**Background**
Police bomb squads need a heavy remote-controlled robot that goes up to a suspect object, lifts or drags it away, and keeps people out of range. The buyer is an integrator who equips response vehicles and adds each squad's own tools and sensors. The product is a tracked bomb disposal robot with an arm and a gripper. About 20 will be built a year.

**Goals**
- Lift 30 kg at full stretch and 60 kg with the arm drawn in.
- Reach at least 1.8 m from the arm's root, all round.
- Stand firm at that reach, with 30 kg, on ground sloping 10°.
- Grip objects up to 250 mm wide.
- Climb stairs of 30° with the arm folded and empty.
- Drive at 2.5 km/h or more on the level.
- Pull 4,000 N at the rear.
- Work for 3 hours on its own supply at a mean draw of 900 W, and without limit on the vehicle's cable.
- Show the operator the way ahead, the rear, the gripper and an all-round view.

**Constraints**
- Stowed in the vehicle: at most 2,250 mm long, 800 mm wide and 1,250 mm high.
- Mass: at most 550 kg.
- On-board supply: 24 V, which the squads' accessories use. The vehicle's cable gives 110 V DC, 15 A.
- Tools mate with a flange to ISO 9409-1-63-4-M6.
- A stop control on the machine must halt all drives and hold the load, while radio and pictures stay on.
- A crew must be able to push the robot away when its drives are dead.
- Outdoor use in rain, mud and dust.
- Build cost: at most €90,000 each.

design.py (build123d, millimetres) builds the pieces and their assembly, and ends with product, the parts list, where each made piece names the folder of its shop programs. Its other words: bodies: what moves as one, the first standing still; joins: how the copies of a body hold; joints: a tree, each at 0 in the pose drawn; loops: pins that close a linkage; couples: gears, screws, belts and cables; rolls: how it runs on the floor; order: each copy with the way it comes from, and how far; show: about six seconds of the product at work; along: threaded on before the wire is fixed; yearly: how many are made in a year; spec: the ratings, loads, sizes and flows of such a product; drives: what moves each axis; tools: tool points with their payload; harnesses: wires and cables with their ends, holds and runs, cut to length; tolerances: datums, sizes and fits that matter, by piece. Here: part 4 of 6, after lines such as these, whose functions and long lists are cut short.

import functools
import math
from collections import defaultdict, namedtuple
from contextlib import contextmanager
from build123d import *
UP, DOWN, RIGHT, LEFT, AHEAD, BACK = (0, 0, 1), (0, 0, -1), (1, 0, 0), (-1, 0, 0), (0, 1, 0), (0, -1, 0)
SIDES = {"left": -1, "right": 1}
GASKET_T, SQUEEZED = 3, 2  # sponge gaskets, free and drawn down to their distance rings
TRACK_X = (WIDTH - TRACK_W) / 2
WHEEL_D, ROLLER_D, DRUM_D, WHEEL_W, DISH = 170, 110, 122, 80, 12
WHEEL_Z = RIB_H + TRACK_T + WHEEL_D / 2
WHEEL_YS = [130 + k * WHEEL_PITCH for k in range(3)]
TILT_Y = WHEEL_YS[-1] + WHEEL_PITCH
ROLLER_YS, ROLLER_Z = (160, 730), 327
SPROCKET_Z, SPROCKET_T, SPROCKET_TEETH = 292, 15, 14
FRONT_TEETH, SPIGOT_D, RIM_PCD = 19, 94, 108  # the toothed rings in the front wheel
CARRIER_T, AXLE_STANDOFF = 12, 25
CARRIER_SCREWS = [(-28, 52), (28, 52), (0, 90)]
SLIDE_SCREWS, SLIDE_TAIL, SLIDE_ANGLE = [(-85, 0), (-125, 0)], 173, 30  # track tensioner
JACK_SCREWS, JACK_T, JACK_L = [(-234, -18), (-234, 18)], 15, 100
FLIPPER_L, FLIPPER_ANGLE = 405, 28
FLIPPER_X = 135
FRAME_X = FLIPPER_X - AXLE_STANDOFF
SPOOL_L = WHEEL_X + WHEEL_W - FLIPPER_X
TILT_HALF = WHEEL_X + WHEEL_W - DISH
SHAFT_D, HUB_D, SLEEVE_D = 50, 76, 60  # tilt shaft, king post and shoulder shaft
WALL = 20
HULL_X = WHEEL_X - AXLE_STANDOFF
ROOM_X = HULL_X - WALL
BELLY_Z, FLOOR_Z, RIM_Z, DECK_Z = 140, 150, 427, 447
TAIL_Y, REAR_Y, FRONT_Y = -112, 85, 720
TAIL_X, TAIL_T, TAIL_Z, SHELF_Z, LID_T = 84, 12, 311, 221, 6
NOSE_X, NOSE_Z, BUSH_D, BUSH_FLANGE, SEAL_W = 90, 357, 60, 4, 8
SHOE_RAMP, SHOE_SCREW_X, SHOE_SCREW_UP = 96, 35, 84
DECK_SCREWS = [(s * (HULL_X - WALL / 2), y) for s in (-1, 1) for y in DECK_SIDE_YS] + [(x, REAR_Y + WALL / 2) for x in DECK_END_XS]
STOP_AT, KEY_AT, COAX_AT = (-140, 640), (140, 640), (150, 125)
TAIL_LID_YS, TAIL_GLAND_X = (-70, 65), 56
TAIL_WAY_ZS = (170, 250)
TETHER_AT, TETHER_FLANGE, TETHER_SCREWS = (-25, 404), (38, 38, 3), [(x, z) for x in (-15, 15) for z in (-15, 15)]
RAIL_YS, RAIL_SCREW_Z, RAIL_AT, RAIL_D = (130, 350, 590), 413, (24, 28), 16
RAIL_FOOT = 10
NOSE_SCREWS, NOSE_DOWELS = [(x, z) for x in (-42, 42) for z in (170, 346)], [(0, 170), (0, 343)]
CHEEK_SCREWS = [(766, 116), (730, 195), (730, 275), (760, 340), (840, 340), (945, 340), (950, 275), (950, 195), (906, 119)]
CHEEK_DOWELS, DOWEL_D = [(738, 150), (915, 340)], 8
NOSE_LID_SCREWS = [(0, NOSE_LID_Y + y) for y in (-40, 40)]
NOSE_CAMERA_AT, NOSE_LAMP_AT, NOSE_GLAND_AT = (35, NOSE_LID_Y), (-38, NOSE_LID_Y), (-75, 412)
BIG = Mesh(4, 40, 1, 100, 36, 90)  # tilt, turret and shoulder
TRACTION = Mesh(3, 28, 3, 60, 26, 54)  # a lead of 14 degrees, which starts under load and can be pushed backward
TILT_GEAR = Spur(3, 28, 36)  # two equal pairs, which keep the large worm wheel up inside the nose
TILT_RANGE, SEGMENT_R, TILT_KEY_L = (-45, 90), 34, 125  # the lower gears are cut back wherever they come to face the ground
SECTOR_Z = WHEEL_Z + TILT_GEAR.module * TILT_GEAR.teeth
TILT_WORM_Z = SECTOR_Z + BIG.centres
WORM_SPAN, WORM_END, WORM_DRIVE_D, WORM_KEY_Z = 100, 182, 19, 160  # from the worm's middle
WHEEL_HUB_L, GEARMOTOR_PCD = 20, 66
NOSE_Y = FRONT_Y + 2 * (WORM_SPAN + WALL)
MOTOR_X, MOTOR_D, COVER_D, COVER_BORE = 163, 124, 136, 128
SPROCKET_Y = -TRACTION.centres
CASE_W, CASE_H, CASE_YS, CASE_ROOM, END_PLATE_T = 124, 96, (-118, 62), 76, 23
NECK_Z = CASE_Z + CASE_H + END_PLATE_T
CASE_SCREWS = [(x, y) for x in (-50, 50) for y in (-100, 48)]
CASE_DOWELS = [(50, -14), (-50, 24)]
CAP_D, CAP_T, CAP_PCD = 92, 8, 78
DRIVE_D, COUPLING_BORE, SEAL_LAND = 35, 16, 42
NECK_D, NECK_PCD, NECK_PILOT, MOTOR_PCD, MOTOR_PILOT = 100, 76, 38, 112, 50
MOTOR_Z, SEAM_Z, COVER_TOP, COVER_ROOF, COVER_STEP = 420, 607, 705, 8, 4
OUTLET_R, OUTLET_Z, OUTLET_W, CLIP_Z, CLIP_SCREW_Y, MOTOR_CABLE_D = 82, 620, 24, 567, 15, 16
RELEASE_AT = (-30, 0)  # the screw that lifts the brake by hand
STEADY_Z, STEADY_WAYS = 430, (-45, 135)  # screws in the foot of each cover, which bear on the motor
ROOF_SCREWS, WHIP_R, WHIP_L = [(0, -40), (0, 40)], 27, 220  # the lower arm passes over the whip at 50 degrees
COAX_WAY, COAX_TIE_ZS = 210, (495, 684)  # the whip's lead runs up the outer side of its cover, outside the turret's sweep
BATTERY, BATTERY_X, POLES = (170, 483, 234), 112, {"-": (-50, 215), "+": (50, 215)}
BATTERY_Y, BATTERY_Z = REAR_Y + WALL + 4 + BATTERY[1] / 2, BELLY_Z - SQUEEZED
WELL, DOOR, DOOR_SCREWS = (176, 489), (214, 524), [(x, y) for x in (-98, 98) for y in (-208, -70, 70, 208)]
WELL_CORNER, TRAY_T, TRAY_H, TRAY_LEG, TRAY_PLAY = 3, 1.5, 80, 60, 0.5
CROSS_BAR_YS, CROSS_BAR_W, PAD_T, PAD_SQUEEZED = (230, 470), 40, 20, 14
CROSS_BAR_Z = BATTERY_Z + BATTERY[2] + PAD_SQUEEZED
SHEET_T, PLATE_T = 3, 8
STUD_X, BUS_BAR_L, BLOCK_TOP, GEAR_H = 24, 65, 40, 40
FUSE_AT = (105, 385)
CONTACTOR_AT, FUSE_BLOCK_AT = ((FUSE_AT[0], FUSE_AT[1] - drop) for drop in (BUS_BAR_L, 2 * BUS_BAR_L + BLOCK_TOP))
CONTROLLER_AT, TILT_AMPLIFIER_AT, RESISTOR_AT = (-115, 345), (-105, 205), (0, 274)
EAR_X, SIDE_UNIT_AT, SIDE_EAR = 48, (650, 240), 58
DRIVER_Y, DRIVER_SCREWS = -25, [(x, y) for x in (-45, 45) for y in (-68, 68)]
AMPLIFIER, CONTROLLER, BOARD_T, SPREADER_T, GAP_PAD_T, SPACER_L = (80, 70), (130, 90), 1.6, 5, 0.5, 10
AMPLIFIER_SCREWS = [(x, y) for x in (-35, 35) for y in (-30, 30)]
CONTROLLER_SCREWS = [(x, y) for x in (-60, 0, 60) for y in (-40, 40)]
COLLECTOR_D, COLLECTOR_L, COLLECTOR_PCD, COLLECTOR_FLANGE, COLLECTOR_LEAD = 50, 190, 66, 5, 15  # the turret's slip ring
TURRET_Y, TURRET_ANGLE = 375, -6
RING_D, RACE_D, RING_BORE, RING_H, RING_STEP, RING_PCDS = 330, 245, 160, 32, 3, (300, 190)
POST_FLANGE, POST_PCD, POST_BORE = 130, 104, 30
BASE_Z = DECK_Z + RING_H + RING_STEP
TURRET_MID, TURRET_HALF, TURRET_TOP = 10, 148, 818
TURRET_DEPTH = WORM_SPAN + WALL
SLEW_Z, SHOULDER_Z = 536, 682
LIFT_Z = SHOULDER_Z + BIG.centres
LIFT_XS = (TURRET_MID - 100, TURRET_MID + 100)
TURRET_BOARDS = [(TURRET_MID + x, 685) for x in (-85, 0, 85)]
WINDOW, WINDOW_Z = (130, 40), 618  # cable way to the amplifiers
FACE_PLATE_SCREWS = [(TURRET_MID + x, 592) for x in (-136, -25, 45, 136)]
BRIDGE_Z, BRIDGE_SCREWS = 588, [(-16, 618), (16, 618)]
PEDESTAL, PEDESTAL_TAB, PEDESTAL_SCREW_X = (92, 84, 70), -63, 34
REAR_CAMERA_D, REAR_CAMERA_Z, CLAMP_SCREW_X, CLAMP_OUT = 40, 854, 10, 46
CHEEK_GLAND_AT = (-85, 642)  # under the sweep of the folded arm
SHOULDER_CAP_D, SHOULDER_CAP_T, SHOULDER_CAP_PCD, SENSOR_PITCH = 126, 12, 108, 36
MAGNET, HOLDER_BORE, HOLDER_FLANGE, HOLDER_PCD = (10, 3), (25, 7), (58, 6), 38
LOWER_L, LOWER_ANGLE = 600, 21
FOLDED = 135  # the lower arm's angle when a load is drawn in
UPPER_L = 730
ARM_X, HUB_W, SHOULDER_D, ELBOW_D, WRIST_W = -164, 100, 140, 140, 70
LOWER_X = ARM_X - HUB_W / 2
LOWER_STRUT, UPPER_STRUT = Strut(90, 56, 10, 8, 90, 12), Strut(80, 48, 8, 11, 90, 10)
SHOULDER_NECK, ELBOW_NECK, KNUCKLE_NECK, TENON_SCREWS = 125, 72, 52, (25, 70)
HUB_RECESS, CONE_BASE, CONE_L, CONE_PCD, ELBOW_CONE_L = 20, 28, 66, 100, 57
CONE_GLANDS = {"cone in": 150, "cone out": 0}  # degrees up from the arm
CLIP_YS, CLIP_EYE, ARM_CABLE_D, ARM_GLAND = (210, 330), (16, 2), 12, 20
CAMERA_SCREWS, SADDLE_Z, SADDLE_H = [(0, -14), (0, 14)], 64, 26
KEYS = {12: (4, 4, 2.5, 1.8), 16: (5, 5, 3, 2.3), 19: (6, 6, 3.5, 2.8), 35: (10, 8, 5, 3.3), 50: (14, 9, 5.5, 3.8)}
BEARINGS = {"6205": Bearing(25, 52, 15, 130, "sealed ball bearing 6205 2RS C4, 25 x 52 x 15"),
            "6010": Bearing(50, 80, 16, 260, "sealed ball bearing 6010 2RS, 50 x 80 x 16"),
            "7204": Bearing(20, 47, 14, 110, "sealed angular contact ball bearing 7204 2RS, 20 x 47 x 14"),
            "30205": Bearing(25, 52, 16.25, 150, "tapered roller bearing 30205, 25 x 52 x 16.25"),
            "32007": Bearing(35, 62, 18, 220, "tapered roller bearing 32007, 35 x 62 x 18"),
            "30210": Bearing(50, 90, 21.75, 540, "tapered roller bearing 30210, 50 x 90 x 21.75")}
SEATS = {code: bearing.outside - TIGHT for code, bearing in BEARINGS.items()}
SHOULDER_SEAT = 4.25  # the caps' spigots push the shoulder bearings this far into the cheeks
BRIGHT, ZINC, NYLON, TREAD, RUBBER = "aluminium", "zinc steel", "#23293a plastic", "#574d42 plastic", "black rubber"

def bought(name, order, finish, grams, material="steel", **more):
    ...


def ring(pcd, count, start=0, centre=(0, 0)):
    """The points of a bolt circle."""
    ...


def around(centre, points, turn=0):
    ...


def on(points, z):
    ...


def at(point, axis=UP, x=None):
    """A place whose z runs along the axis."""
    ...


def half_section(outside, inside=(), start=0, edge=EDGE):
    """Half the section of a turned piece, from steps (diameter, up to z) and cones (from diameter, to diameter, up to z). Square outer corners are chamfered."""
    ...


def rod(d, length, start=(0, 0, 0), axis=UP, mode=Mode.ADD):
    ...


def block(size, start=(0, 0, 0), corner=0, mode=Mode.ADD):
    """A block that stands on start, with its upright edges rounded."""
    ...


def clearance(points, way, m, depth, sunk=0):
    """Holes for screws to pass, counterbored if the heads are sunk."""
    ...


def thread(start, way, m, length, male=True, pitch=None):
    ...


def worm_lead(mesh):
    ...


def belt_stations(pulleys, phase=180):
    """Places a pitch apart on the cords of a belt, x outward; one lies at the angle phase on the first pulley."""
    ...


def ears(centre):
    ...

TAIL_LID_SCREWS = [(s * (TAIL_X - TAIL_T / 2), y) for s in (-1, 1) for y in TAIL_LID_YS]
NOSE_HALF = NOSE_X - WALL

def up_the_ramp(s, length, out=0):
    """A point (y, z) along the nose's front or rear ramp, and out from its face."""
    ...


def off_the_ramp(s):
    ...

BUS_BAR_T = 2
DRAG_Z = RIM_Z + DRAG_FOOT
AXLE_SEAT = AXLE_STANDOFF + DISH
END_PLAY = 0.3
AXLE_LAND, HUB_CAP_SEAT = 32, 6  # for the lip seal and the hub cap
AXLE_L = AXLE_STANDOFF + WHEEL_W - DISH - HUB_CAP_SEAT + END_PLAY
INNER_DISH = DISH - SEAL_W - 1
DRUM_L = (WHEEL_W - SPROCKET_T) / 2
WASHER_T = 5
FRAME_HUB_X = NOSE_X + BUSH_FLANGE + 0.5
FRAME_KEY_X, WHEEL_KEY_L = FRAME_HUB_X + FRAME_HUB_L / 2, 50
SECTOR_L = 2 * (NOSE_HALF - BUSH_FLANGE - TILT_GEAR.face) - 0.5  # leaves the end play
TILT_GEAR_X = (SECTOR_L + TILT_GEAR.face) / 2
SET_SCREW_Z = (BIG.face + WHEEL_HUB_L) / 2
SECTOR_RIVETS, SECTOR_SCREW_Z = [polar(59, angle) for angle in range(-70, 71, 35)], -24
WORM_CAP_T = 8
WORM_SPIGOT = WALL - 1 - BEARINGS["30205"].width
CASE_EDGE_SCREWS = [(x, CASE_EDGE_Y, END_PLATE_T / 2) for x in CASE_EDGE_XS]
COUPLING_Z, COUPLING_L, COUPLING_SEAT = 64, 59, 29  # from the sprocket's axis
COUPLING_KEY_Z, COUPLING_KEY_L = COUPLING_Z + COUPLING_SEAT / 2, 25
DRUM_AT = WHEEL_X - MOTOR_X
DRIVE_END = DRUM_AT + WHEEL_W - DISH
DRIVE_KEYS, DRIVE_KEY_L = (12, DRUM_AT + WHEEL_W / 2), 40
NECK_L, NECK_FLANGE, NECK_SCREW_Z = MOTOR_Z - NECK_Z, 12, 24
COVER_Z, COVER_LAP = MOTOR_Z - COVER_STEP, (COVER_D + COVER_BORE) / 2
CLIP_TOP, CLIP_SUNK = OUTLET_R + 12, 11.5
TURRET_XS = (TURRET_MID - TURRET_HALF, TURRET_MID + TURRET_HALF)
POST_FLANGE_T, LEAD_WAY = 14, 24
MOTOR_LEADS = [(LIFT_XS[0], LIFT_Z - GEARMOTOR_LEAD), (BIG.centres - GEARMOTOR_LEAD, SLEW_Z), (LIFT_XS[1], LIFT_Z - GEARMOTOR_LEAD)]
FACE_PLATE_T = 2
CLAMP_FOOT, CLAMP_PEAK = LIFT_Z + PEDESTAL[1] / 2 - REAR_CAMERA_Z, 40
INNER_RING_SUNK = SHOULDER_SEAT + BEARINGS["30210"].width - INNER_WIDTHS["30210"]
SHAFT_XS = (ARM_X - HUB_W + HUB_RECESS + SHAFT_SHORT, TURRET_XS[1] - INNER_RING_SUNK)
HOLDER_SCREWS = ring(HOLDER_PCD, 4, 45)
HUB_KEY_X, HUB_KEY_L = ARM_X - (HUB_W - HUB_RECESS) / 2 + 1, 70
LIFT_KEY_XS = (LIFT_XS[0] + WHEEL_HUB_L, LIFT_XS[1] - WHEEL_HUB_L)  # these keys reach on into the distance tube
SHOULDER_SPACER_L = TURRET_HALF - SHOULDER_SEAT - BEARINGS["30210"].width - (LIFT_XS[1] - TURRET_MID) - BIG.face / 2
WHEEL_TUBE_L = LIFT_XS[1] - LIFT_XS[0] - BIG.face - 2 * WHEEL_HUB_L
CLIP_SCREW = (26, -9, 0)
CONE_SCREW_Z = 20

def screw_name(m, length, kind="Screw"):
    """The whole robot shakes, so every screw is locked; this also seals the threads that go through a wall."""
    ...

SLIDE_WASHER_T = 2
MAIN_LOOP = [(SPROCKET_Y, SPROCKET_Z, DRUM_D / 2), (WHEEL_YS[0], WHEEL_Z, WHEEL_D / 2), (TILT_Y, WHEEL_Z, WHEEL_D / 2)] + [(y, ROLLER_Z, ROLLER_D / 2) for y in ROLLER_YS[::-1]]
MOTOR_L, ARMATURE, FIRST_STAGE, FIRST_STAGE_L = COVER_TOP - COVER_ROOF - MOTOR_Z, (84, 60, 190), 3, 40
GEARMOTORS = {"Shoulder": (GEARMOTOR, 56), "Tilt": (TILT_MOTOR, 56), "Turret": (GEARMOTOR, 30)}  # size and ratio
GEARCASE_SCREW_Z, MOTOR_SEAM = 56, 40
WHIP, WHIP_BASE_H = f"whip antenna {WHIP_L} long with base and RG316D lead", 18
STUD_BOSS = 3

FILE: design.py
def studs(points, z, m):
    """Terminal studs on their bosses."""
    for x, y in points:
        rod(2 * m, STUD_BOSS, (x, y, z))
        rod(m, STUD_BOSS + 1.5 * m, (x, y, z))
        thread((x, y, z + STUD_BOSS), UP, m, 1.5 * m)


def eared_box(size, ear_x, m=5):
    block(size, corner=4)
    block((2 * ear_x + 14, 22, 4), corner=4)
    clearance([(s * ear_x, 0, 4) for s in (-1, 1)], DOWN, m, 4)


@bought("Battery", "lithium iron phosphate battery 12.8 V 150 Ah, 200 A continuous, 170 x 483 x 234, at most 16 kg, with heater and management for two in series", "#4a4d52 plastic", 16000, "plastic")
def make_battery():
    with BuildPart() as p:
        block(BATTERY, corner=6)
        studs(POLES.values(), BATTERY[2], 8)
    return p.part


TWIN_STUDS = [(-STUD_X, 0), (STUD_X, 0)]
BLOCK_STUDS = around((0, BLOCK_TOP), TWIN_STUDS) + [(-STUD_X, -20), (STUD_X, -42)]


@bought("Main fuse", "fuse holder with 200 A main fuse, 50 A charger fuse and 7.5 A control fuse", "black plastic", 160, "plastic")
def make_main_fuse():
    with BuildPart() as p:
        eared_box((80, 40, GEAR_H), EAR_X)
        studs(TWIN_STUDS, GEAR_H, 8)
    return p.part


@bought("Contactor", "sealed DC contactor 250 A with auxiliary contact, coil 24 V 6 W", "black plastic", 480, "plastic")
def make_contactor():
    with BuildPart() as p:
        eared_box((76, 54, GEAR_H), EAR_X)
        studs(TWIN_STUDS, GEAR_H, 8)
    return p.part


@bought("Fuse block", "blade fuse block with 250 A feed-through and negative bus, one mini fuse of 30 A, five of 15 A and three of 5 A", "black plastic", 260, "plastic")
def make_fuse_block():
    with BuildPart() as p:
        eared_box((80, 104, GEAR_H), EAR_X)
        studs(BLOCK_STUDS, GEAR_H, 8)
    return p.part


SIDE_UNIT, CHARGER_CASE, TILT_DRIVER, RESISTOR = (100, 80, 30), (160, 90, 36), (80, 70, 30), (80, 40, 30)


@bought("Radio", "radio and cable modem with video and sound transmitter 12 V 10 W, CAN, SMA socket", BRIGHT, 420, "aluminium")
def make_radio():
    with BuildPart() as p:
        eared_box(SIDE_UNIT, SIDE_EAR, 6)
    return p.part


@bought("Charger", "isolated DC charger for lithium iron phosphate batteries, 110 V from the tether to 24 V 40 A, cooled through its base, fused", BRIGHT, 1150, "aluminium")
def make_charger():  # covers a job's mean draw, and fills the batteries in four hours
    with BuildPart() as p:
        block(CHARGER_CASE, corner=4)
        clearance([(x, 0, CHARGER_CASE[2]) for x in (-SIDE_EAR, SIDE_EAR)], DOWN, 6, CHARGER_CASE[2], sunk=CHARGER_CASE[2] - 4)
    return p.part


@bought("Tilt amplifier", "DC motor driver 24 V 40 A, with brake output fused at 1 A, RS-485 encoder input and CAN", BRIGHT, 300, "aluminium")
def make_tilt_amplifier():
    with BuildPart() as p:
        eared_box(TILT_DRIVER, EAR_X)
    return p.part


@bought("Brake resistor", "aluminium-housed braking resistor 0.33 ohm 150 W, 9 kJ a pulse, with leads", BRIGHT, 260, "aluminium")
def make_brake_resistor():  # takes 2.7 kW at 30 V for the three seconds of a ramp to rest, when the batteries can't
    with BuildPart() as p:
        eared_box(RESISTOR, EAR_X)
    return p.part


DRIVER_H, SUPPLY_STUDS, DRIVER_STUDS = 36, {"in": (16, 46), "return": (-16, 46)}, {"L1": (-52, -44), "L2": (-30, -44), "R1": (52, -44), "R2": (30, -44)}


@bought("Traction amplifier", "two-channel DC motor driver 24 V 2 x 100 A, 180 A peak, with speed ramps, brake chopper, a wired enable that also feeds the brake outputs, fused at 2 A, RS-485 encoder inputs and CAN", BRIGHT, 1100, "aluminium")
def make_traction_amplifier():
    with BuildPart() as p:
        block((130, 150, 4), corner=4)
        block((130, 120, DRIVER_H), corner=4)
        studs(SUPPLY_STUDS.values(), DRIVER_H, 8)
        studs(DRIVER_STUDS.values(), DRIVER_H, 6)
        clearance(on(DRIVER_SCREWS, 4), DOWN, 5, 4)
    return p.part


STOP_BUTTON, SWITCH_DEPTH = "emergency stop button 22 mm, twist release, 24 V 3 A", 30


def panel_switch(bezel_d, bezel_h):
    revolve(half_section([(20, -14), (22, 0), (bezel_d, bezel_h)], start=-SWITCH_DEPTH), Axis.Z)
    thread((0, 0, 0), DOWN, 22, 14, pitch=1)


@bought("Emergency stop switch", STOP_BUTTON, "#d8d2c0 plastic", 30, "plastic")
def make_emergency_stop_switch():
    with BuildPart() as p:
        panel_switch(28, 5)
    return p.part


@bought("Emergency stop button", STOP_BUTTON, "#c8203a plastic", 10, "plastic")
def make_emergency_stop_button():
    with BuildPart() as p:
        revolve(half_section([(20, 9), (30, 22), (30, 22, 26)], start=5), Axis.Z)
    return p.part


@bought("Key switch", "key switch 22 mm with its key, 24 V 10 A", "chrome", 60, "brass")
def make_key_switch():
    with BuildPart() as p:
        panel_switch(28, 10)
        block((2, 9, 16))
        rod(20, 2, (-1, 0, 22), RIGHT)
        rod(4, 2, (-1, 0, 27), RIGHT, Mode.SUBTRACT)
    return p.part


TIE_MOUNT_H = 7


@bought("Tie mount", "adhesive cable tie mount 19 x 19, ABS", "black plastic", 1, "ABS")
def make_tie_mount():  # the bundle runs along x
    with BuildPart() as p:
        block((19, 19, 2), corner=2)
        block((12, 6, TIE_MOUNT_H))
        block((6, 6, 3), (0, 0, 2), mode=Mode.SUBTRACT)
    return p.part


@bought("Tether socket", "sealed round socket with square flange, 4 poles 15 A, with cap", BRIGHT, 70, "aluminium")
def make_tether_socket():
    with BuildPart() as p:
        revolve(half_section([(20, 0), (24, 14), (30, 32)], start=-18), Axis.Z)
        block(TETHER_FLANGE, corner=4)
        clearance(on(TETHER_SCREWS, 0), UP, 3, TETHER_FLANGE[2])
    return p.part


VIDEO_SWITCH = (30, 40, 14)


@bought("Video switch", "potted video switch 12 V 1 W, three inputs, CAN", "black plastic", 30, "plastic")
def make_video_switch():
    with BuildPart() as p:
        block(VIDEO_SWITCH, corner=6)
    return p.part


# ---------------------------------------------------------------- Where each copy goes, in the order of assembly

PLACES, BODIES = defaultdict(list), defaultdict(list, hull=[])
JOINS, JOINTS, COUPLES, LOOPS, DRIVES, ORDER = [], [], [], [], [], []
BENCHES, HOLDS = [ORDER], {}
HOME, FLIP = Location(), Rot(180, 0, 0)


def spot(frame, *point):
    return [round(v, 3) for v in (frame * Pos(*(point or (0, 0, 0)))).position]


def aim(frame, way=UP):
    return [round(v, 6) for v in (frame * Pos(*way)).position - frame.position]


def side_plane(x):
    return at((x, 0, 0), RIGHT)


def wall_plane(y):
    return at((0, y, 0), BACK)


def place(name, body, where):
    PLACES[name].append(where)
    BODIES[body].append(f"{name}-{len(PLACES[name])}")
    return BODIES[body][-1]


def fit(copies, way=UP, travel=150, **how):
    """One step of the assembly."""
    BENCHES[-1].append({"put": list(copies), **how} if {"path", "in_place"} & set(how) else {"put": list(copies), "from": list(way), "travel": travel, **how})


def put(name, body, where, way=UP, travel=150, path=None, **joins):
    """Places a copy, brings it in along a way in its own frame, and joins it: weld="Hull floor-1"."""
    copy = place(name, body, where)
    fit([copy], aim(where, way), travel, **({"path": path} if path else {}))
    for kind, others in joins.items():
        JOINS.extend([copy, other, kind] for other in ([others] if isinstance(others, str) else others))
    return copy


def screws(m, length, body, frame, points, out=UP, after=None, clear=0):
    """Cap screws whose heads bear at the points. after: the move that first brings each in line with its hole, clear of it."""
    copies = [place(screw_name(m, length), body, frame * at(point, out)) for point in points]
    if after:
        for copy, point in zip(copies, points):
            fit([copy], path=[[v * (clear or length + 1) for v in aim(frame, out)], after(frame, point)])
    else:
        fit(copies, aim(frame, out), clear or length + 2)
    return copies


def from_above(frame, point):
    return [0, 0, 400]


def from_aside(frame, point):
    return [40 * v for v in aim(frame, Vector(point[:2]).normalized())]


def keys(d, length, body, frame, z, shaft, sides=(1,)):
    for side in sides:
        put(f"Key {KEYS[d][0]}x{length}", body, frame * Pos(0, 0, z) * Rot(0, 0, 90 - 90 * side), RIGHT, 12, press=shaft)  # tapped into a seat of its own width, and held there by the hub


def bearing(code, where, inner, outer, travel=80):
    """inner and outer: the body and the copy that each ring sits in or on."""
    rings = [place(f"Bearing {code} {which} ring", body, where) for which, (body, _) in (("inner", inner), ("outer", outer))]
    fit(rings, aim(where), travel)
    # The inner rings on the stub axles, the tilt shaft and the shoulder shaft are push fits, held endwise
    JOINS.extend([copy, seat, "press"] for copy, (_, seat) in zip(rings, (inner, outer)))


def dowels(body, frame, points, seat):
    """Pressed half their length into the face at z = 0."""
    for point in on(points, -10):
        put(f"Dowel {DOWEL_D}x20", body, frame * Pos(*point), travel=20, press=seat)


def shims(code, body, where):
    """Behind the bearing that stands there."""
    put(f"Shims {code}", body, where * Pos(0, 0, BEARINGS[code].width), travel=30)


def grips(name, copy, where, z=0):
    """Enters a piece that closes round a bundle along its z."""
    HOLDS[name] = {"by": copy, "at": spot(where, 0, 0, z), "along": aim(where)}


def gland(name, m, bore, body, where, wall=0):
    """A gland in a tapped hole, or with a nut behind a thin wall."""
    grips(name, put(f"Cable gland M{m} for {bore}", body, where, travel=12), where, m / 2)
    if wall:
        put(f"Panel nut M{m}", body, where * Pos(0, 0, -wall) * FLIP, travel=12)


def tie(name, body, carrier, frame, point, out, along, d, path=None):
    """A tie mount for a bundle of the diameter d."""
    where = frame * at(point, out, along)
    HOLDS[name] = {"tie": put("Tie mount", body, where, travel=12, path=path, glue=carrier), "at": spot(where, 0, 0, TIE_MOUNT_H + d / 2), "along": aim(where, RIGHT)}


def terminal_nuts(m, frame, points, z):
    for point in on(points, z + STUD_BOSS + BUS_BAR_T):
        put(f"Nut M{m}", "hull", frame * Pos(*point), travel=2 * m)


def sealed(name, body, where, m, points, path=None):
    """Lays a gasket down, with a distance ring at each screw, and gives the place of the cover on it."""
    put(name, body, where, travel=90, path=path)
    fit([place(f"Distance ring M{m}", body, where * Pos(*point)) for point in points], aim(where), 20)
    return where * Pos(0, 0, SQUEEZED)


def optic(name, body, where):
    copies = [place(name, body, where), place(f"{name} window", body, where)]
    fit(copies, aim(where), 30)
    return copies[0]


@contextmanager
def group(name, way=UP, travel=200, **how):
    """What is put inside is built aside, and then goes in as one."""
    BENCHES.append([])
    yield
    steps = BENCHES.pop()
    BENCHES[-1].append({"group": name, "steps": steps})
    fit([f"@{name}"], way, travel, **how)


def hinge(name, parent, body, frame, axis=UP, **more):
    JOINTS.append({"name": name, "type": "hinge", "on": parent, "moves": body, "at": spot(frame), "axis": aim(frame, axis), **more})


def drive(joint, by, rated, peak, speed, brake=True):
    DRIVES.append({"joint": joint, "by": by, "rated": rated, "peak": peak, "speed": speed, "brake": brake})


def meshing(mesh, worm, wheel):
    """Turns a worm about its axis until its groove takes the wheel's teeth; gives its place, and its turns for one of the wheel about their z axes."""
    seen = (wheel.inverse() * worm).position
    centre = (worm.inverse() * wheel).position
    along = Vector(aim(wheel.inverse() * worm))
    toward = (seen + along * centre.Z).normalized()
    ratio = -mesh.teeth / mesh.starts * round(Vector(UP).cross(toward).dot(along))
    turn = math.degrees(math.atan2(centre.Y, centre.X)) - 360 * centre.Z / worm_lead(mesh) - ratio * math.degrees(math.atan2(toward.Y, toward.X))
    return worm * Rot(0, 0, turn), ratio


def worm_drive(axis, name, body, frame, walls, wheel, joint, sense, motor_turn, bulkhead=0):
    """A worm between two walls, with its bearings, cap and gearmotor. wheel: its copy and place; sense: 1 if it turns about its z as the joint rises."""
    where, ratio = meshing(BIG, frame, wheel[1])
    with group(name, aim(frame, DOWN), 320, lead=worm_lead(BIG), at=spot(frame)):
        worm = put("Worm", name, where)
    for turn, wall in zip((HOME, FLIP), walls):
        bearing("30205", frame * turn * Pos(0, 0, WORM_SPAN + 1), (name, worm), (body, wall), 90)
    keys(WORM_DRIVE_D, 36, name, where, WORM_KEY_Z, worm)
    cap = frame * FLIP * Pos(0, 0, TURRET_DEPTH)
    shims("30205", body, frame * FLIP * Pos(0, 0, WORM_SPAN + 1))
    put("Worm cap", body, cap, travel=20)
    screws(6, 20, body, cap, on(ring(GEARMOTOR_PCD, 4, 45), WORM_CAP_T))
    if bulkhead:
        put("Bearing spacer", body, frame * Pos(0, 0, TURRET_DEPTH - WORM_SPIGOT), travel=80)
    seat = frame * Pos(0, 0, TURRET_DEPTH + bulkhead) * Rot(0, 0, motor_turn)
    unit = [place(f"{axis} gearbox", body, seat), place(f"{axis} gearbox output", name, where * Pos(0, 0, TURRET_DEPTH + bulkhead)), place(f"{axis} motor", body, seat)]
    fit(unit, aim(frame), 70 - bulkhead / 2)
    screws(6, 70, body, seat, on(ring(GEARMOTOR_PCD, 4, 45), GEARCASE_SCREW_Z), after=from_above, clear=GEARMOTORS[axis][0].case[2] + 24)
    hinge(name, body, name, frame)
    COUPLES.append({"follows": name, "drive": joint, "ratio": ratio * sense, "between": [worm, wheel[0]]})
    return unit[:2]


def wheel_on_axle(name, piece, body, frame, turn=0, tensioned=False):
    """A stub axle on its carrier, or on a slide with a jack screw, and the wheel on it. frame: on the wall, z outward."""
    seat = frame * Rot(0, 0, turn)
    with group(f"{name} axle", aim(frame), 40):
        plate = put("Tension slide" if tensioned else "Wheel carrier", body, seat)
        axle = put("Stub axle", body, seat, weld=plate)  # plug weld from behind
    if not tensioned:
        screws(10, 30, body, seat, on(CARRIER_SCREWS, CARRIER_T))
    else:
        length = 25 if body == "front tracks" else 30
        fit([place("Washer M10", body, seat * Pos(*point)) for point in on(SLIDE_SCREWS, CARRIER_T)], aim(seat), 20)
        screws(10, length, body, seat, on(SLIDE_SCREWS, CARRIER_T + SLIDE_WASHER_T))
        with group(f"{name} jack", aim(seat), 30):
            put("Jack block", body, seat)
            put("Jack screw, thread lock", body, seat * at((-SLIDE_TAIL - JACK_L, 0, JACK_T / 2), LEFT), travel=JACK_L)
        screws(8, length, body, seat, on(JACK_SCREWS, JACK_T))
    with group(name, aim(frame), 90):
        wheel = put(piece, name, frame * Pos(0, 0, AXLE_STANDOFF))
        width = BEARINGS["6205"].width
        for where in (frame * Pos(0, 0, AXLE_SEAT + width) * FLIP, frame * Pos(0, 0, AXLE_L - END_PLAY - width)):
            bearing("6205", where, (body, axle), (name, wheel))
        put(f"Lip seal {AXLE_LAND}", name, frame * Pos(0, 0, AXLE_STANDOFF + INNER_DISH), DOWN, 20, press=wheel)
    put("Axle washer", body, frame * Pos(0, 0, AXLE_L), travel=30)
    screws(10, 20, body, frame, [(0, 0, AXLE_L + WASHER_T)])
    put("Hub cap", name, frame * Pos(0, 0, AXLE_STANDOFF + WHEEL_W - DISH), travel=30, press=wheel)
    hinge(name, body, name, Pos(*spot(frame, 0, 0, AXLE_STANDOFF + WHEEL_W / 2)), RIGHT)
    return wheel


def amplifier(body, where):
    put("Heat spreader", body, where, travel=20)
    put("Thermal pad", body, where * Pos(0, 0, SPREADER_T), travel=20)
    where = where * Pos(0, 0, SPREADER_T + GAP_PAD_T)
    board = put("Axis amplifier", body, where, travel=20)
    screws(3, 12, body, where, on(AMPLIFIER_SCREWS, BOARD_T), clear=40)
    return board, where


# Deck, tail plate, tether socket, nose case, gear case plates, bearing caps, motor covers and outlets, pedestal cover, the head's case on its base, that base on the pan servo's horn
# and the head's screws are bedded in liquid sealant, which is not drawn

# The hull, MIG welded
floor = put("Hull floor", "hull", Pos(0, 0, BELLY_Z))
REAR_WALL, FRONT_WALL = wall_plane(REAR_Y + WALL), wall_plane(FRONT_Y)
rear_wall = put("Rear wall", "hull", REAR_WALL, AHEAD, weld=floor)
front_wall = put("Front wall", "hull", FRONT_WALL, AHEAD, weld=floor)
tail_cheeks, hull_sides = [], []
for s in SIDES.values():
    cheek = put("Tail cheek", "hull", side_plane(s * (TAIL_X - TAIL_T / 2) - TAIL_T / 2), AHEAD, 300, weld=[floor, rear_wall])
    side = put("Hull side", "hull", side_plane(s * (HULL_X - WALL / 2) - WALL / 2), (0, 0, s), weld=[floor, rear_wall, front_wall])
    put("Tail shelf", "hull", Pos(0, 0, SHELF_Z - WALL / 2) * Rot(0, 90 - 90 * s, 0) * Pos(0, 0, -WALL / 2), (0, 0, s), 250, weld=[cheek, side])
    tail_cheeks.append(cheek)
    hull_sides.append(side)
put("Tail ledge", "hull", Pos(0, REAR_Y - WALL / 2, TAIL_Z - TAIL_T), weld=[rear_wall, *tail_cheeks])
cross_bars = [put("Cross bar", "hull", Pos(0, y, CROSS_BAR_Z), weld=hull_sides) for y in CROSS_BAR_YS]

# Tilt gear: worm, sector and two spur pairs in fluid grease, in a closed case that is dowelled and screwed to the hull
TILT = Pos(0, TILT_Y, WHEEL_Z) * Rot(FLIPPER_ANGLE, 0, 0)
TILT_SHAFT = TILT * side_plane(0)
SECTOR = Pos(0, TILT_Y, SECTOR_Z) * side_plane(0) * Rot(0, 0, 8.5 * 360 / TILT_GEAR.teeth - FLIPPER_ANGLE)  # under the worm in the middle of the travel


def tilt_gears(name, body, frame):
    for s in SIDES.values():
        gear = put(name, body, frame * Pos(0, 0, s * TILT_GEAR_X), (0, 0, s), 300)
    return gear


with group("nose", AHEAD, 30):
    nose_case = put("Nose case", "hull", side_plane(0))
    with group("tilt shaft", RIGHT, 450):
        tilt_shaft = put("Tilt shaft", "front tracks", TILT_SHAFT)
        keys(SHAFT_D, TILT_KEY_L, "front tracks", TILT_SHAFT, 0, tilt_shaft, (1, -1))
        put("Tilt spacer", "front tracks", TILT_SHAFT * Pos(0, 0, -SECTOR_L / 2), travel=360)
        driven = tilt_gears("Tilt segment", "front tracks", TILT_SHAFT)
    with group("sector shaft", RIGHT, 420):
        shaft = put("Sector shaft", "tilt sector", SECTOR)
        keys(SHAFT_D, TILT_KEY_L, "tilt sector", SECTOR, 0, shaft, (1, -1))
        sector = place("Tilt sector", "tilt sector", SECTOR)
        fit([sector, place("Tilt sector hub", "tilt sector", SECTOR)], RIGHT)
        put(screw_name(6, 12, "Set screw"), "tilt sector", SECTOR * at((0, SHAFT_D / 2 + 12, SECTOR_SCREW_Z), AHEAD), travel=16)
        driver = tilt_gears("Tilt gear", "tilt sector", SECTOR)
    for side, s in SIDES.items():
        face = at((s * NOSE_HALF, 0, 0), (s, 0, 0))
        dowels("hull", face, [(y, s * z) for y, z in CHEEK_DOWELS], nose_case)
        with group(f"{side} nose cheek", (s, 0, 0), 260):
            cheek = put("Nose cheek", "hull", side_plane(s * (NOSE_X - WALL / 2) - WALL / 2))
            for z in (WHEEL_Z, SECTOR_Z):
                put("Tilt bush", "hull", face * Pos(TILT_Y, s * z) * FLIP, travel=30, press=cheek)
                put(f"Lip seal {SHAFT_D}", "hull", face * Pos(TILT_Y, s * z, WALL - SEAL_W), travel=30, press=cheek)
        screws(6, 35, "hull", face, [(y, s * z, WALL) for y, z in CHEEK_SCREWS])
    put("Skid shoe", "hull", Rot(0, 0, 90), DOWN, 80)
    for s in SIDES.values():
        screws(8, 16, "hull", HOME, [(x, *up_the_ramp(s, SHOE_SCREW_UP, SHEET_T)) for x in (-SHOE_SCREW_X, SHOE_SCREW_X)], (0, *off_the_ramp(s)))
    dowels("hull", FRONT_WALL, NOSE_DOWELS, nose_case)
screws(10, 35, "hull", FRONT_WALL, on(NOSE_SCREWS, WALL))
hinge("front track tilt", "hull", "front tracks", TILT, RIGHT, range=[angle - FLIPPER_ANGLE for angle in TILT_RANGE])
hinge("tilt sector", "hull", "tilt sector", SECTOR)
COUPLES.append({"follows": "tilt sector", "drive": "front track tilt", "ratio": -1, "between": [driver, driven]})
by = worm_drive("Tilt", "tilt worm", "hull", at((0, (FRONT_Y + NOSE_Y) / 2, TILT_WORM_Z), BACK), (nose_case, nose_case), (sector, SECTOR), "tilt sector", 1, 180, WALL)
# 76 N m x 40 x 0.45 for the worm x 0.85 for spur gears and bushes; standing on the tips with 30 kg stretched ahead takes 990 N m
drive("front track tilt", by, 1150, 1500, 8)

# Front tracks and wheels
WHEELS, SPOOL_ENDS = {}, {}
FOREMOST_LUG = max((station.position for station in belt_stations(MAIN_LOOP)), key=lambda point: point.X)
LUG_PHASE = math.degrees(math.atan2(FOREMOST_LUG.Y - WHEEL_Z, FOREMOST_LUG.X - TILT_Y)) - FLIPPER_ANGLE


def front_rim(body, end):
    put("Front wheel rim", body, end, DOWN, 50)
    screws(8, 50, body, end, on(ring(RIM_PCD, 6), DISH), DOWN)


for side, s in SIDES.items():
    out = lambda x, y=0: TILT * at((s * x, y, 0), (s, 0, 0))
    put("Tilt washer", "front tracks", out(NOSE_X + 0.5), travel=240)
    keys(SHAFT_D, WHEEL_KEY_L, "front tracks", TILT_SHAFT, s * FRAME_KEY_X, tilt_shaft, (1, -1))
    with group(f"{side} front track frame", (s, 0, 0), 240):
        frame = put("Front track frame", "front tracks", out(FRAME_X - CARRIER_T))
        put("Frame hub", "front tracks", out(FRAME_HUB_X), weld=frame)
    tip = wheel_on_axle(f"{side} tip roller", "Roller", "front tracks", out(FRAME_X, FLIPPER_L), tensioned=True)
    name, width = f"{side} front wheel", BEARINGS["6010"].width
    with group(name, (s, 0, 0), 200):
        spool = out(FLIPPER_X) * Rot(0, 0, s * LUG_PHASE)
        WHEELS[name], SPOOL_ENDS[side] = put("Front wheel", name, spool), spool * Pos(0, 0, SPOOL_L) * FLIP
        for end in (spool, SPOOL_ENDS[side]):
            put("Front sprocket", name, end * Pos(0, 0, DRUM_L), DOWN, 50)
        front_rim(name, spool)
        for where in (out(FLIPPER_X + DISH + width) * FLIP, out(TILT_HALF - width)):
            bearing("6010", where, ("front tracks", tilt_shaft), (name, WHEELS[name]))
    put("Shaft washer", "front tracks", out(TILT_HALF), travel=30)
    screws(12, 25, "front tracks", out(TILT_HALF), [(0, 0, WASHER_T)])
    hinge(name, "front tracks", name, Pos(s * TRACK_X, TILT_Y, WHEEL_Z), RIGHT)
    belt = place("Front track", "front tracks", TILT * side_plane(s * (FLIPPER_X + WHEEL_W / 2)))
    fit([belt], in_place="wound")  # endless: the slide run back frees 100 mm, and its lugs need 75 to pass over the rims
    COUPLES.append({"follows": f"{side} tip roller", "drive": name, "between": [tip, WHEELS[name]], "belt": belt})
    on_hull = lambda y, z: at((s * HULL_X, y, z), (s, 0, 0))
    for k, y in enumerate(WHEEL_YS, 1):
        WHEELS[f"{side} road wheel {k}"] = wheel_on_axle(f"{side} road wheel {k}", "Road wheel", "hull", on_hull(y, WHEEL_Z), 90 - 90 * s)
    WHEELS[f"{side} rear roller"] = wheel_on_axle(f"{side} rear roller", "Roller", "hull", on_hull(ROLLER_YS[0], ROLLER_Z), 90 + 90 * s)
    WHEELS[f"{side} tension roller"] = wheel_on_axle(f"{side} tension roller", "Roller", "hull", on_hull(ROLLER_YS[1], ROLLER_Z), s * SLIDE_ANGLE, tensioned=True)

# Electrics in the hull
DRIVER = Pos(0, DRIVER_Y, FLOOR_Z)
put("Traction amplifier", "hull", DRIVER, travel=300)
screws(5, 12, "hull", DRIVER, on(DRIVER_SCREWS, 4))
put("Brake resistor", "hull", REAR_WALL * Pos(*RESISTOR_AT, WALL), travel=220)
screws(5, 12, "hull", REAR_WALL, on(ears(RESISTOR_AT), WALL + 4))
RADIO, CHARGER = (at((s * ROOM_X, *SIDE_UNIT_AT), (-s, 0, 0), UP) for s in SIDES.values())
for name, where in (("Radio", RADIO), ("Charger", CHARGER)):
    put(name, "hull", where, RIGHT, 260)
    screws(6, 16, "hull", where, [(x, 0, 4) for x in (-SIDE_EAR, SIDE_EAR)], clear=50, after=from_above)
BAY = FRONT_WALL * Pos(0, 0, WALL)
for name, centre in (("Tilt amplifier", TILT_AMPLIFIER_AT), ("Fuse block", FUSE_BLOCK_AT), ("Contactor", CONTACTOR_AT), ("Main fuse", FUSE_AT)):
    put(name, "hull", BAY * Pos(*centre), AHEAD, 300)
    screws(5, 12, "hull", BAY, on(ears(centre), 4), after=from_above)
for centre, s in ((FUSE_AT, -1), (CONTACTOR_AT, 1)):
    where = BAY * Pos(*centre) * Pos(s * STUD_X, -BUS_BAR_L / 2)
    put("Bus bar", "hull", where * Pos(0, 0, GEAR_H + STUD_BOSS), travel=20)
    terminal_nuts(8, where, ring(BUS_BAR_L, 2, 90), GEAR_H)
CONTROL = BAY * Pos(*CONTROLLER_AT, SPACER_L)
fit([place("Board spacer", "hull", CONTROL * Pos(*point)) for point in on(CONTROLLER_SCREWS, -SPACER_L)], BACK, 20)
put("Controller board", "hull", CONTROL, travel=60)
screws(3, 8, "hull", CONTROL, on(CONTROLLER_SCREWS, BOARD_T), clear=40)
tie("tail sill", "hull", rear_wall, HOME, (0, REAR_Y + WALL / 2, TAIL_WAY_ZS[0]), UP, AHEAD, 22, [[0, 0, 12], [0, 60, 0], [0, 0, 300]])  # holds the traction supply off the wall's cut edges
for name, x, y, d in (("aisle front", 10, 545, 22), ("aisle rear", 10, 275, 22), ("bus", -14, 320, 4)):
    tie(name, "hull", floor, HOME, (x, y, FLOOR_Z), UP, AHEAD, d)
put("Tether socket", "hull", REAR_WALL * Pos(*TETHER_AT, WALL), travel=30)
screws(3, 12, "hull", REAR_WALL, on(around(TETHER_AT, TETHER_SCREWS), WALL + TETHER_FLANGE[2]), clear=40)
gland("nose", 12, 5, "hull", FRONT_WALL * Pos(*NOSE_GLAND_AT) * FLIP)
terminal_nuts(8, BAY * Pos(*FUSE_BLOCK_AT), BLOCK_STUDS[2:], GEAR_H)
for y, bar in zip(CROSS_BAR_YS, cross_bars):
    for s in SIDES.values():
        put("Battery pad", "hull", Pos(s * BATTERY_X, y, CROSS_BAR_Z) * FLIP, travel=300, glue=bar)
    for name, x, d in (("tether", 55, 8), ("coax", -55, 3)):
        tie(f"{name} {y}", "hull", bar, HOME, (x, y, CROSS_BAR_Z + TAIL_T), UP, AHEAD, d)
for side, s in SIDES.items():
    where = Pos(s * BATTERY_X, BATTERY_Y, BATTERY_Z)
    well = Pos(s * BATTERY_X, BATTERY_Y, BELLY_Z)
    put("Battery door gasket", "hull", well * Pos(0, 0, -GASKET_T), DOWN, 90)
    fit([place("Distance ring M6", "hull", well * Pos(*point)) for point in on(DOOR_SCREWS, -SQUEEZED)], DOWN, 20)
    put("Battery", "hull", where, DOWN, 270)
    with group(f"{side} battery tray", DOWN, TRAY_H + 10):
        door = put("Battery door", "hull", where * Pos(0, 0, -LID_T))
        for way in (LEFT, RIGHT):
            put("Battery rim", "hull", where * at((0, 0, TRAY_H / 2), way), travel=30, weld=door)  # stitch welds
    screws(6, 16, "hull", well, on(DOOR_SCREWS, -SQUEEZED - LID_T), DOWN)
for where in PLACES["Battery"]:
    terminal_nuts(8, where, POLES.values(), BATTERY[2])
terminal_nuts(8, BAY, around(FUSE_AT, TWIN_STUDS[1:]) + around(FUSE_BLOCK_AT, BLOCK_STUDS[:1]), GEAR_H)

# Lids of the tail and the nose
TAIL_TOP = sealed("Tail lid gasket", "hull", Pos(0, 0, TAIL_Z), 5, TAIL_LID_SCREWS, [[0, 0, 5], [0, -220, 0]])
put("Tail lid", "hull", TAIL_TOP, path=[[0, 0, 5], [0, -220, 0]])
screws(5, 16, "hull", TAIL_TOP, on(TAIL_LID_SCREWS, LID_T))
for side, s in SIDES.items():
    gland(f"{side} tail", 25, MOTOR_CABLE_D, "hull", TAIL_TOP * Pos(s * TAIL_GLAND_X, 0, LID_T))
with group("nose lid", UP, 60):
    put("Nose lid", "hull", Pos(0, 0, NOSE_Z))
    for name, centre in (("Camera", NOSE_CAMERA_AT), ("Lamp", NOSE_LAMP_AT)):
        optic(name, "hull", Pos(*centre, NOSE_Z + LID_T))
        screws(4, 12, "hull", HOME, on(around(centre, CAMERA_SCREWS), NOSE_Z), DOWN)
screws(6, 16, "hull", HOME, on(NOSE_LID_SCREWS, NOSE_Z + LID_T))

# Traction drives and main tracks; the gear cases are filled with oil through their breathers' holes
for side, s in SIDES.items():
    CASE, sprocket, rotor = Pos(s * MOTOR_X, 0, SPROCKET_Z), f"{side} sprocket", f"{side} traction worm"
    AXLE = CASE * at((0, SPROCKET_Y, 0), (s, 0, 0))
    WORM, ratio = meshing(TRACTION, CASE, AXLE)
    with group(f"{side} traction gear", UP, 300):
        case = put("Gear case", "hull", CASE)
        wheel = place("Traction worm wheel", sprocket, AXLE)
        fit([wheel], UP, 110)
        with group(f"{side} sprocket shaft", (-s, 0, 0), 230):
            shaft = put("Sprocket shaft", sprocket, AXLE, press=wheel)
            keys(DRIVE_D, DRIVE_KEY_L, sprocket, AXLE, DRIVE_KEYS[0], shaft)
        for turn, name in ((FLIP, "Blind cap"), (HOME, "Seal cap")):
            bearing("32007", AXLE * turn * Pos(0, 0, CASE_ROOM / 2), (sprocket, shaft), ("hull", case), 130)
            if name == "Blind cap":
                shims("32007", "hull", AXLE * turn * Pos(0, 0, CASE_ROOM / 2))
            cap = put(name, "hull", AXLE * turn * Pos(0, 0, CASE_W / 2), travel=110)
            screws(6, 20, "hull", AXLE * turn, on(ring(CAP_PCD, 4, 45), CASE_W / 2 + CAP_T))
        put(f"Lip seal {SEAL_LAND}", "hull", AXLE * Pos(0, 0, CASE_W / 2 + CAP_T - SEAL_W), travel=110, press=cap)
        put("Seal sleeve", sprocket, AXLE * Pos(0, 0, CASE_ROOM / 2 + BEARINGS["32007"].width), travel=110)
        worm = place("Traction worm", rotor, WORM)
        fit([worm], path=[[0, 9, 0], [0, 0, 130]])
        for turn, name, z in ((FLIP, "Case bottom", SHELF_Z), (HOME, "Case top", NECK_Z - END_PLATE_T)):
            up = aim(turn)
            for point in CASE_DOWELS:
                put("Dowel 6x20", "hull", CASE * at((*point, up[2] * (CASE_H / 2 - 10)), up), travel=20, press=case)
            plate = place(name, "hull", Pos(s * MOTOR_X, 0, z))
            bearing("7204", CASE * turn * Pos(0, 0, CASE_H / 2), (rotor, worm), ("hull", plate))
            if name == "Case bottom":
                shims("7204", "hull", CASE * turn * Pos(0, 0, CASE_H / 2))
            else:
                keys(COUPLING_BORE, COUPLING_KEY_L, rotor, WORM, COUPLING_KEY_Z, worm)
            fit([plate], up, 70)
        put("Coupling", rotor, WORM * Pos(0, 0, COUPLING_Z), travel=40)
    NECK = Pos(s * MOTOR_X, 0, NECK_Z)
    screws(10, 160, "hull", NECK, on(CASE_SCREWS, 0))
    for z in (SHELF_Z, NECK_Z - END_PLATE_T):
        screws(5, 10, "hull", Pos(s * MOTOR_X, 0, z), CASE_EDGE_SCREWS, BACK)
    put("Breather plug", "hull", NECK * Pos(0, SPROCKET_Y - 25), travel=15)
    put("Motor neck", "hull", NECK, travel=100)
    screws(8, 45, "hull", NECK, on(ring(NECK_PCD, 4, 45), NECK_SCREW_Z))
    INWARD = Pos(s * MOTOR_X, 0, 0) * Rot(0, 0, 90 + 90 * s)
    with group(f"{side} motor cover", UP, 60):
        shell = put("Motor cover", "hull", INWARD * Pos(0, 0, COVER_Z))
        grips(f"{side} clip", put("Motor cable clip", "hull", INWARD * Pos(0, 0, CLIP_Z), RIGHT, 30), INWARD * Pos(OUTLET_R, 0, CLIP_Z))
        screws(4, 20, "hull", INWARD, [(CLIP_TOP - CLIP_SUNK, k * CLIP_SCREW_Y, CLIP_Z + k * 20) for k in (-1, 1)], RIGHT)
    armature, seat = f"{side} traction rotor", WORM * Pos(0, 0, MOTOR_Z - SPROCKET_Z)
    motor = [place("Traction motor stator", "hull", INWARD * Pos(0, 0, MOTOR_Z)), place("Traction motor rotor", armature, seat), place("Traction motor output", rotor, seat)]
    fit(motor, UP, 240)
    screws(6, 25, "hull", NECK, on(ring(MOTOR_PCD, 4, 45), NECK_L - NECK_FLANGE), DOWN, from_aside)
    for angle in STEADY_WAYS:
        screws(5, 8, "hull", INWARD * Rot(0, 0, angle), [(MOTOR_D / 2 + 8, 0, STEADY_Z)], RIGHT)
    roof = put("Motor cover cap", "hull", INWARD * Pos(0, 0, SEAM_Z), travel=110)
    screws(5, 12, "hull", INWARD, on(ROOF_SCREWS, COVER_TOP - 4))
    put("Blanking plug", "hull", INWARD * Pos(*RELEASE_AT, COVER_TOP), travel=12)  # under it a hex key lifts the brake, and the robot can be pushed or towed
    if side == "right":
        WHIP_AT = INWARD * Pos(WHIP_R, 0, COVER_TOP)
        fit([place("Antenna base", "hull", WHIP_AT), place("Whip antenna", "hull", WHIP_AT * Pos(0, 0, WHIP_BASE_H))], UP, 20)
        for name, carrier, z in zip(("whip low", "whip high"), (shell, roof), COAX_TIE_ZS):
            tie(name, "hull", carrier, INWARD * Rot(0, 0, COAX_WAY), (COVER_D / 2, 0, z), RIGHT, UP, 3)
    else:
        screws(8, 8, "hull", INWARD, [(WHIP_R, 0, COVER_TOP)])
    keys(DRIVE_D, DRIVE_KEY_L, sprocket, AXLE, DRIVE_KEYS[1], shaft)
    put("Sprocket drum", sprocket, AXLE * Pos(0, 0, DRUM_AT), travel=90)
    teeth = put("Sprocket", sprocket, AXLE * Pos(0, 0, DRUM_AT + DRUM_L), travel=60)
    belt = place("Main track", "hull", side_plane(s * TRACK_X))
    fit([belt], in_place="wound")  # endless: it goes on before the outer rims of both end wheels, and the slide run back frees enough for the others
    front_rim(f"{side} front wheel", SPOOL_ENDS[side])
    put("Sprocket drum", sprocket, AXLE * Pos(0, 0, DRUM_AT + WHEEL_W) * FLIP, DOWN, 60)
    put("Shaft washer", sprocket, AXLE * Pos(0, 0, DRIVE_END), travel=30)
    screws(12, 25, sprocket, AXLE, [(0, 0, DRIVE_END + WASHER_T)])
    hinge(f"{side} track", "hull", sprocket, Pos(*spot(AXLE)), RIGHT)
    hinge(rotor, "hull", rotor, CASE)
    COUPLES.append({"follows": rotor, "drive": f"{side} track", "ratio": ratio * s, "starts": TRACTION.starts, "between": [worm, wheel]})
    hinge(armature, "hull", armature, seat)
    COUPLES.append({"follows": armature, "drive": rotor, "ratio": FIRST_STAGE, "between": motor[1:], "unit": True})
    COUPLES[:0] = [{"follows": name, "drive": f"{side} track", "between": [copy, teeth], "belt": belt} for name, copy in WHEELS.items() if name.startswith(side)]
    drive(f"{side} track", motor[:2], 120, 200, 685)

# Deck, rails and slewing ring
TURRET = Pos(0, TURRET_Y, 0) * Rot(0, 0, TURRET_ANGLE)
with group("deck", UP, 850):
    deck = put("Deck", "hull", Pos(0, 0, RIM_Z))
    tie("trunk", "hull", deck, HOME, (0, 535, RIM_Z), DOWN, AHEAD, 14)
    where = Pos(0, TURRET_Y, RIM_Z)
    collector = [place("Turret slip ring stator", "hull", where), place("Turret slip ring rotor", "turret", TURRET * Pos(0, 0, RIM_Z))]
    fit(collector, DOWN, 40)
    screws(4, 12, "hull", where, on(ring(COLLECTOR_PCD, 4, 45), -COLLECTOR_FLANGE), DOWN)
    put("Drag tube", "turret", TURRET * Pos(0, 0, DRAG_Z), travel=30, glue=collector[1])
screws(8, 25, "hull", HOME, on(DECK_SCREWS, DECK_Z - 9))
gland("deck", 12, 3, "hull", Pos(*COAX_AT, DECK_Z))
for side, s in SIDES.items():
    brackets = [at((s * HULL_X, y + s * WALL / 2, RAIL_SCREW_Z), (0, -s, 0), (s, 0, 0)) for y in RAIL_YS]
    with group(f"{side} rail", (s, 0, 0), 130):
        rail = put("Side rail", "hull", at((s * (HULL_X + RAIL_AT[0]), RAIL_YS[0] - WALL / 2, RAIL_SCREW_Z + RAIL_AT[1]), AHEAD))
        for where in brackets:
            put("Rail bracket", "hull", where, (0, 0, -s), 500, glue=rail)
    screws(6, 20, "hull", HOME, [(s * (HULL_X + RAIL_FOOT - 5), y, RAIL_SCREW_Z) for y in RAIL_YS], (s, 0, 0))
POST = Pos(0, TURRET_Y, DECK_Z)
king_post = put("King post", "hull", POST, travel=30)
screws(10, 30, "hull", POST, on(ring(POST_PCD, 6), POST_FLANGE_T))
keys(SHAFT_D, WHEEL_KEY_L, "hull", POST, SLEW_Z - DECK_Z + WHEEL_HUB_L / 2, king_post, (1, -1))
fit([place("Slewing bearing outer ring", "hull", POST), place("Slewing bearing inner ring", "turret", TURRET * Pos(0, 0, DECK_Z))], UP, 150)
screws(10, 40, "hull", POST, on(ring(RING_PCDS[0], 12, 15), RING_H - 11))

# Turret, MIG welded
BACK_WALL, FORE_WALL = TURRET * wall_plane(-WORM_SPAN), TURRET * wall_plane(TURRET_DEPTH)
with group("turret", UP, 120):
    base = put("Turret base", "turret", TURRET * Pos(0, 0, BASE_Z))
    walls = [put("Turret back", "turret", BACK_WALL, AHEAD, weld=base), put("Turret front", "turret", FORE_WALL, AHEAD, weld=base)]
    cheeks = [put("Turret cheek", "turret", TURRET * at((x, 0, 0), (-s, 0, 0), (0, -s, 0)), DOWN, weld=[base, *walls]) for x, s in zip(TURRET_XS, SIDES.values())]
screws(10, 30, "turret", TURRET, on(ring(RING_PCDS[1], 8, 22.5), BASE_Z + WALL - 8))
SLEW_WHEEL = Pos(0, TURRET_Y, SLEW_Z)
wheel = put("Worm wheel", "hull", SLEW_WHEEL, travel=320)
SET_SCREW = at((0, SHAFT_D / 2 + 12, SET_SCREW_Z), AHEAD)
put(screw_name(8, 12, "Set screw"), "hull", SLEW_WHEEL * SET_SCREW, travel=16)
hinge("turret", "hull", "turret", TURRET * Pos(0, 0, DECK_Z + RING_H / 2), range=[-200 - TURRET_ANGLE, 200 - TURRET_ANGLE])
for point in MOTOR_LEADS:
    put("Lead grommet", "turret", BACK_WALL * Pos(*point, WALL), travel=20, press=walls[0])
put("Face plate", "turret", BACK_WALL * Pos(0, 0, WALL), travel=20)
screws(5, 12, "turret", BACK_WALL, on(FACE_PLATE_SCREWS, WALL + FACE_PLATE_T))
drive("turret", worm_drive("Turret", "turret worm", "turret", TURRET * at((BIG.centres, 0, SLEW_Z), BACK), walls, (wheel, SLEW_WHEEL), "turret", -1, -90), 360, 720, 15)
BRIDGE = TURRET * Pos(0, 0, BRIDGE_Z) * Rot(0, 0, 90)
put("Cable bridge", "turret", BRIDGE, travel=250)
screws(5, 12, "turret", BACK_WALL, on(BRIDGE_SCREWS, -SHEET_T), DOWN)
MOTOR_WAYS = {"left shoulder": (-30, (-56, 622), RIGHT), "turret": (TURRET_MID, (-60, 576), UP), "right shoulder": (50, (76, 622), LEFT)}
for name, (sill, (x, z), along) in MOTOR_WAYS.items():
    tie(f"{name} wall", "turret", walls[0], TURRET, (x, -WORM_SPAN, z), AHEAD, along, 8)
    tie(f"{name} sill", "turret", walls[1], TURRET, (sill, WORM_SPAN + WALL / 2, WINDOW_Z - WINDOW[1] / 2), UP, AHEAD, 8)
tie("cheek tie", "turret", walls[0], TURRET, (-72, -WORM_SPAN, CHEEK_GLAND_AT[1]), AHEAD, RIGHT, ARM_CABLE_D)

# Shoulder: one shaft, turned by two worm wheels
LOWER = TURRET * Pos(0, 0, SHOULDER_Z) * Rot(LOWER_ANGLE, 0, 0)
SHOULDER = LOWER * side_plane(0)
LIFT_WHEELS = []
for x, turn in zip(LIFT_XS, (HOME, Rot(0, 180, 0))):
    where = SHOULDER * Pos(0, 0, x) * turn
    LIFT_WHEELS.append((place("Worm wheel", "lower arm", where), where))
    fit([LIFT_WHEELS[-1][0]], UP, 240)
put("Shoulder distance tube", "lower arm", SHOULDER * Pos(0, 0, TURRET_MID - WHEEL_TUBE_L / 2), path=[[0, 0, 240]])
with group("shoulder shaft", aim(TURRET, LEFT), 320):
    shaft = put("Shoulder shaft", "lower arm", SHOULDER)
    for x in LIFT_KEY_XS:
        keys(SHAFT_D, HUB_KEY_L, "lower arm", SHOULDER, x, shaft, (1, -1))
SHAFT_END = SHOULDER * Pos(0, 0, SHAFT_XS[1])
for (_, where), s, x, cheek, name in zip(LIFT_WHEELS, SIDES.values(), TURRET_XS, cheeks, ("Shoulder seal cap", "Shoulder sensor cap")):
    CHEEK = TURRET * at((x, 0, SHOULDER_Z), (s, 0, 0))
    inner = -SHOULDER_SEAT - BEARINGS["30210"].width
    put(screw_name(8, 12, "Set screw"), "lower arm", where * SET_SCREW, travel=16)
    put("Shoulder spacer", "lower arm", CHEEK * Pos(0, 0, inner - SHOULDER_SPACER_L))
    bearing("30210", CHEEK * Pos(0, 0, inner), ("lower arm", shaft), ("turret", cheek), 150)
    if s > 0:
        holder = put("Magnet holder", "lower arm", SHAFT_END, travel=20)
        screws(4, 10, "lower arm", SHAFT_END, on(HOLDER_SCREWS, HOLDER_FLANGE[1] - 4))
        put("Sensor magnet", "lower arm", SHAFT_END * Pos(0, 0, HOLDER_FLANGE[1] - MAGNET[1]), travel=10, glue=holder)
        shims("30210", "turret", CHEEK * Pos(0, 0, inner))
    cap = put(name, "turret", CHEEK, travel=130)
    screws(6, 20, "turret", CHEEK, on(ring(SHOULDER_CAP_PCD, 4, 45), SHOULDER_CAP_T - 6))
    if s < 0:
        put(f"Lip seal {SLEEVE_D}", "turret", CHEEK * Pos(0, 0, 4), travel=130, press=cap)
        put("Shoulder sleeve", "lower arm", CHEEK * Pos(0, 0, -INNER_RING_SUNK), travel=130)
    else:
        put("Shoulder angle sensor", "turret", CHEEK * Pos(0, 0, SHOULDER_CAP_T), travel=20)
        screws(4, 12, "turret", CHEEK, on(ring(SENSOR_PITCH, 2, 90), SHOULDER_CAP_T + 4))
gland("cheek", ARM_GLAND, ARM_CABLE_D, "turret", TURRET * at((TURRET_XS[0], *CHEEK_GLAND_AT), LEFT))
put("Blanking plug M20", "turret", TURRET * at((TURRET_XS[1], -CHEEK_GLAND_AT[0], CHEEK_GLAND_AT[1]), RIGHT), travel=12)
tie("riser", "turret", walls[1], TURRET, (TURRET_MID, WORM_SPAN, 720), BACK, UP, 9)
tie("arm plug", "turret", walls[0], TURRET, (4, -WORM_SPAN, 660), AHEAD, RIGHT, 9.6)
hinge("shoulder", "turret", "lower arm", LOWER, RIGHT, range=[-15 - LOWER_ANGLE, FOLDED - LOWER_ANGLE])
for side, x, wheel in zip(SIDES, LIFT_XS, LIFT_WHEELS):
    by = worm_drive("Shoulder", f"{side} shoulder worm", "turret", TURRET * at((x, 0, LIFT_Z), BACK), walls, wheel, "shoulder", -SIDES[side], 0)
drive("shoulder", by, 1360, 2600, 8)  # the torques of both gearmotors, of which only the right one is named

# On the turret: amplifiers, rear camera
AMPLIFIERS = {name: amplifier("turret", TURRET * at((x, TURRET_DEPTH, z), AHEAD, DOWN)) for name, (x, z) in zip(MOTOR_WAYS, TURRET_BOARDS)}
PEDESTAL_AT = BACK_WALL * Pos(TURRET_MID, LIFT_Z, WALL)
put("Camera pedestal", "turret", PEDESTAL_AT, travel=90)
screws(8, 50, "turret", PEDESTAL_AT, [(0, PEDESTAL_TAB, PEDESTAL[2] - 36)])
screws(6, 30, "turret", PEDESTAL_AT, [(s * PEDESTAL_SCREW_X, 0, -WALL) for s in (-1, 1)], DOWN)
CLAMP = PEDESTAL_AT * Pos(0, REAR_CAMERA_Z - LIFT_Z, CLAMP_OUT)
put("Camera clamp", "turret", CLAMP, AHEAD, 30)
screws(4, 12, "turret", CLAMP, [(s * CLAMP_SCREW_X, CLAMP_FOOT + 5, 0) for s in (-1, 1)], AHEAD)
put("Rear camera", "turret", CLAMP, travel=90)
put(screw_name(5, 20, "Set screw"), "turret", CLAMP * at((0, CLAMP_PEAK - 0.05, 0), AHEAD), travel=25)

# Lower arm
HUB = LOWER * side_plane(ARM_X - HUB_W)
keys(SHAFT_D, HUB_KEY_L, "lower arm", SHOULDER, HUB_KEY_X, shaft, (1, -1))
hub = put("Shoulder hub", "lower arm", HUB, DOWN, 100)
put("Shaft washer", "lower arm", HUB * Pos(0, 0, HUB_RECESS) * FLIP, travel=30)
screws(12, 25, "lower arm", HUB, [(0, 0, HUB_RECESS - WASHER_T)], DOWN)  # tightened to 20 N m: clamps hub, sleeve, inner rings and wheels against the magnet holder
put("Shoulder cone", "lower arm", HUB * FLIP, travel=30)
screws(6, 30, "lower arm", HUB * FLIP, on(ring(CONE_PCD, 2, 90), CONE_SCREW_Z))
CABLE_X = ARM_X - HUB_W - CONE_BASE / 2
for name, angle in CONE_GLANDS.items():
    gland(name, ARM_GLAND, ARM_CABLE_D, "lower arm", LOWER * Rot(angle, 0, 0) * at((CABLE_X, SHOULDER_D / 2, 0), AHEAD, UP))
bar = put("Lower arm", "lower arm", LOWER * at((LOWER_X, SHOULDER_NECK, 0), AHEAD, LEFT), travel=120, glue=hub)
put("Elbow ring", "lower arm", LOWER * at((ARM_X - HUB_W, LOWER_L, 0), RIGHT, BACK), LEFT, 120, glue=bar)
screws(12, 35, "lower arm", LOWER, [(LOWER_X, y, -LOWER_STRUT.size / 2) for s in TENON_SCREWS for y in (SHOULDER_NECK + s, LOWER_L - ELBOW_NECK - s)], DOWN)
for y in CLIP_YS:
    where = LOWER * at((LOWER_X - LOWER_STRUT.size / 2, y, 0), AHEAD, LEFT)
    grips(f"clip {y}", put("Cable clip", "lower arm", where, RIGHT, 20), where * Pos(*CLIP_EYE))
    screws(4, 35, "lower arm", where, [CLIP_SCREW], RIGHT)

# Elbow, upper arm and wrist
UPPER = LOWER * Pos(0, LOWER_L, 0) * Rot(-LOWER_ANGLE, 0, 0)
WRIST = UPPER * Pos(0, UPPER_L, 0)
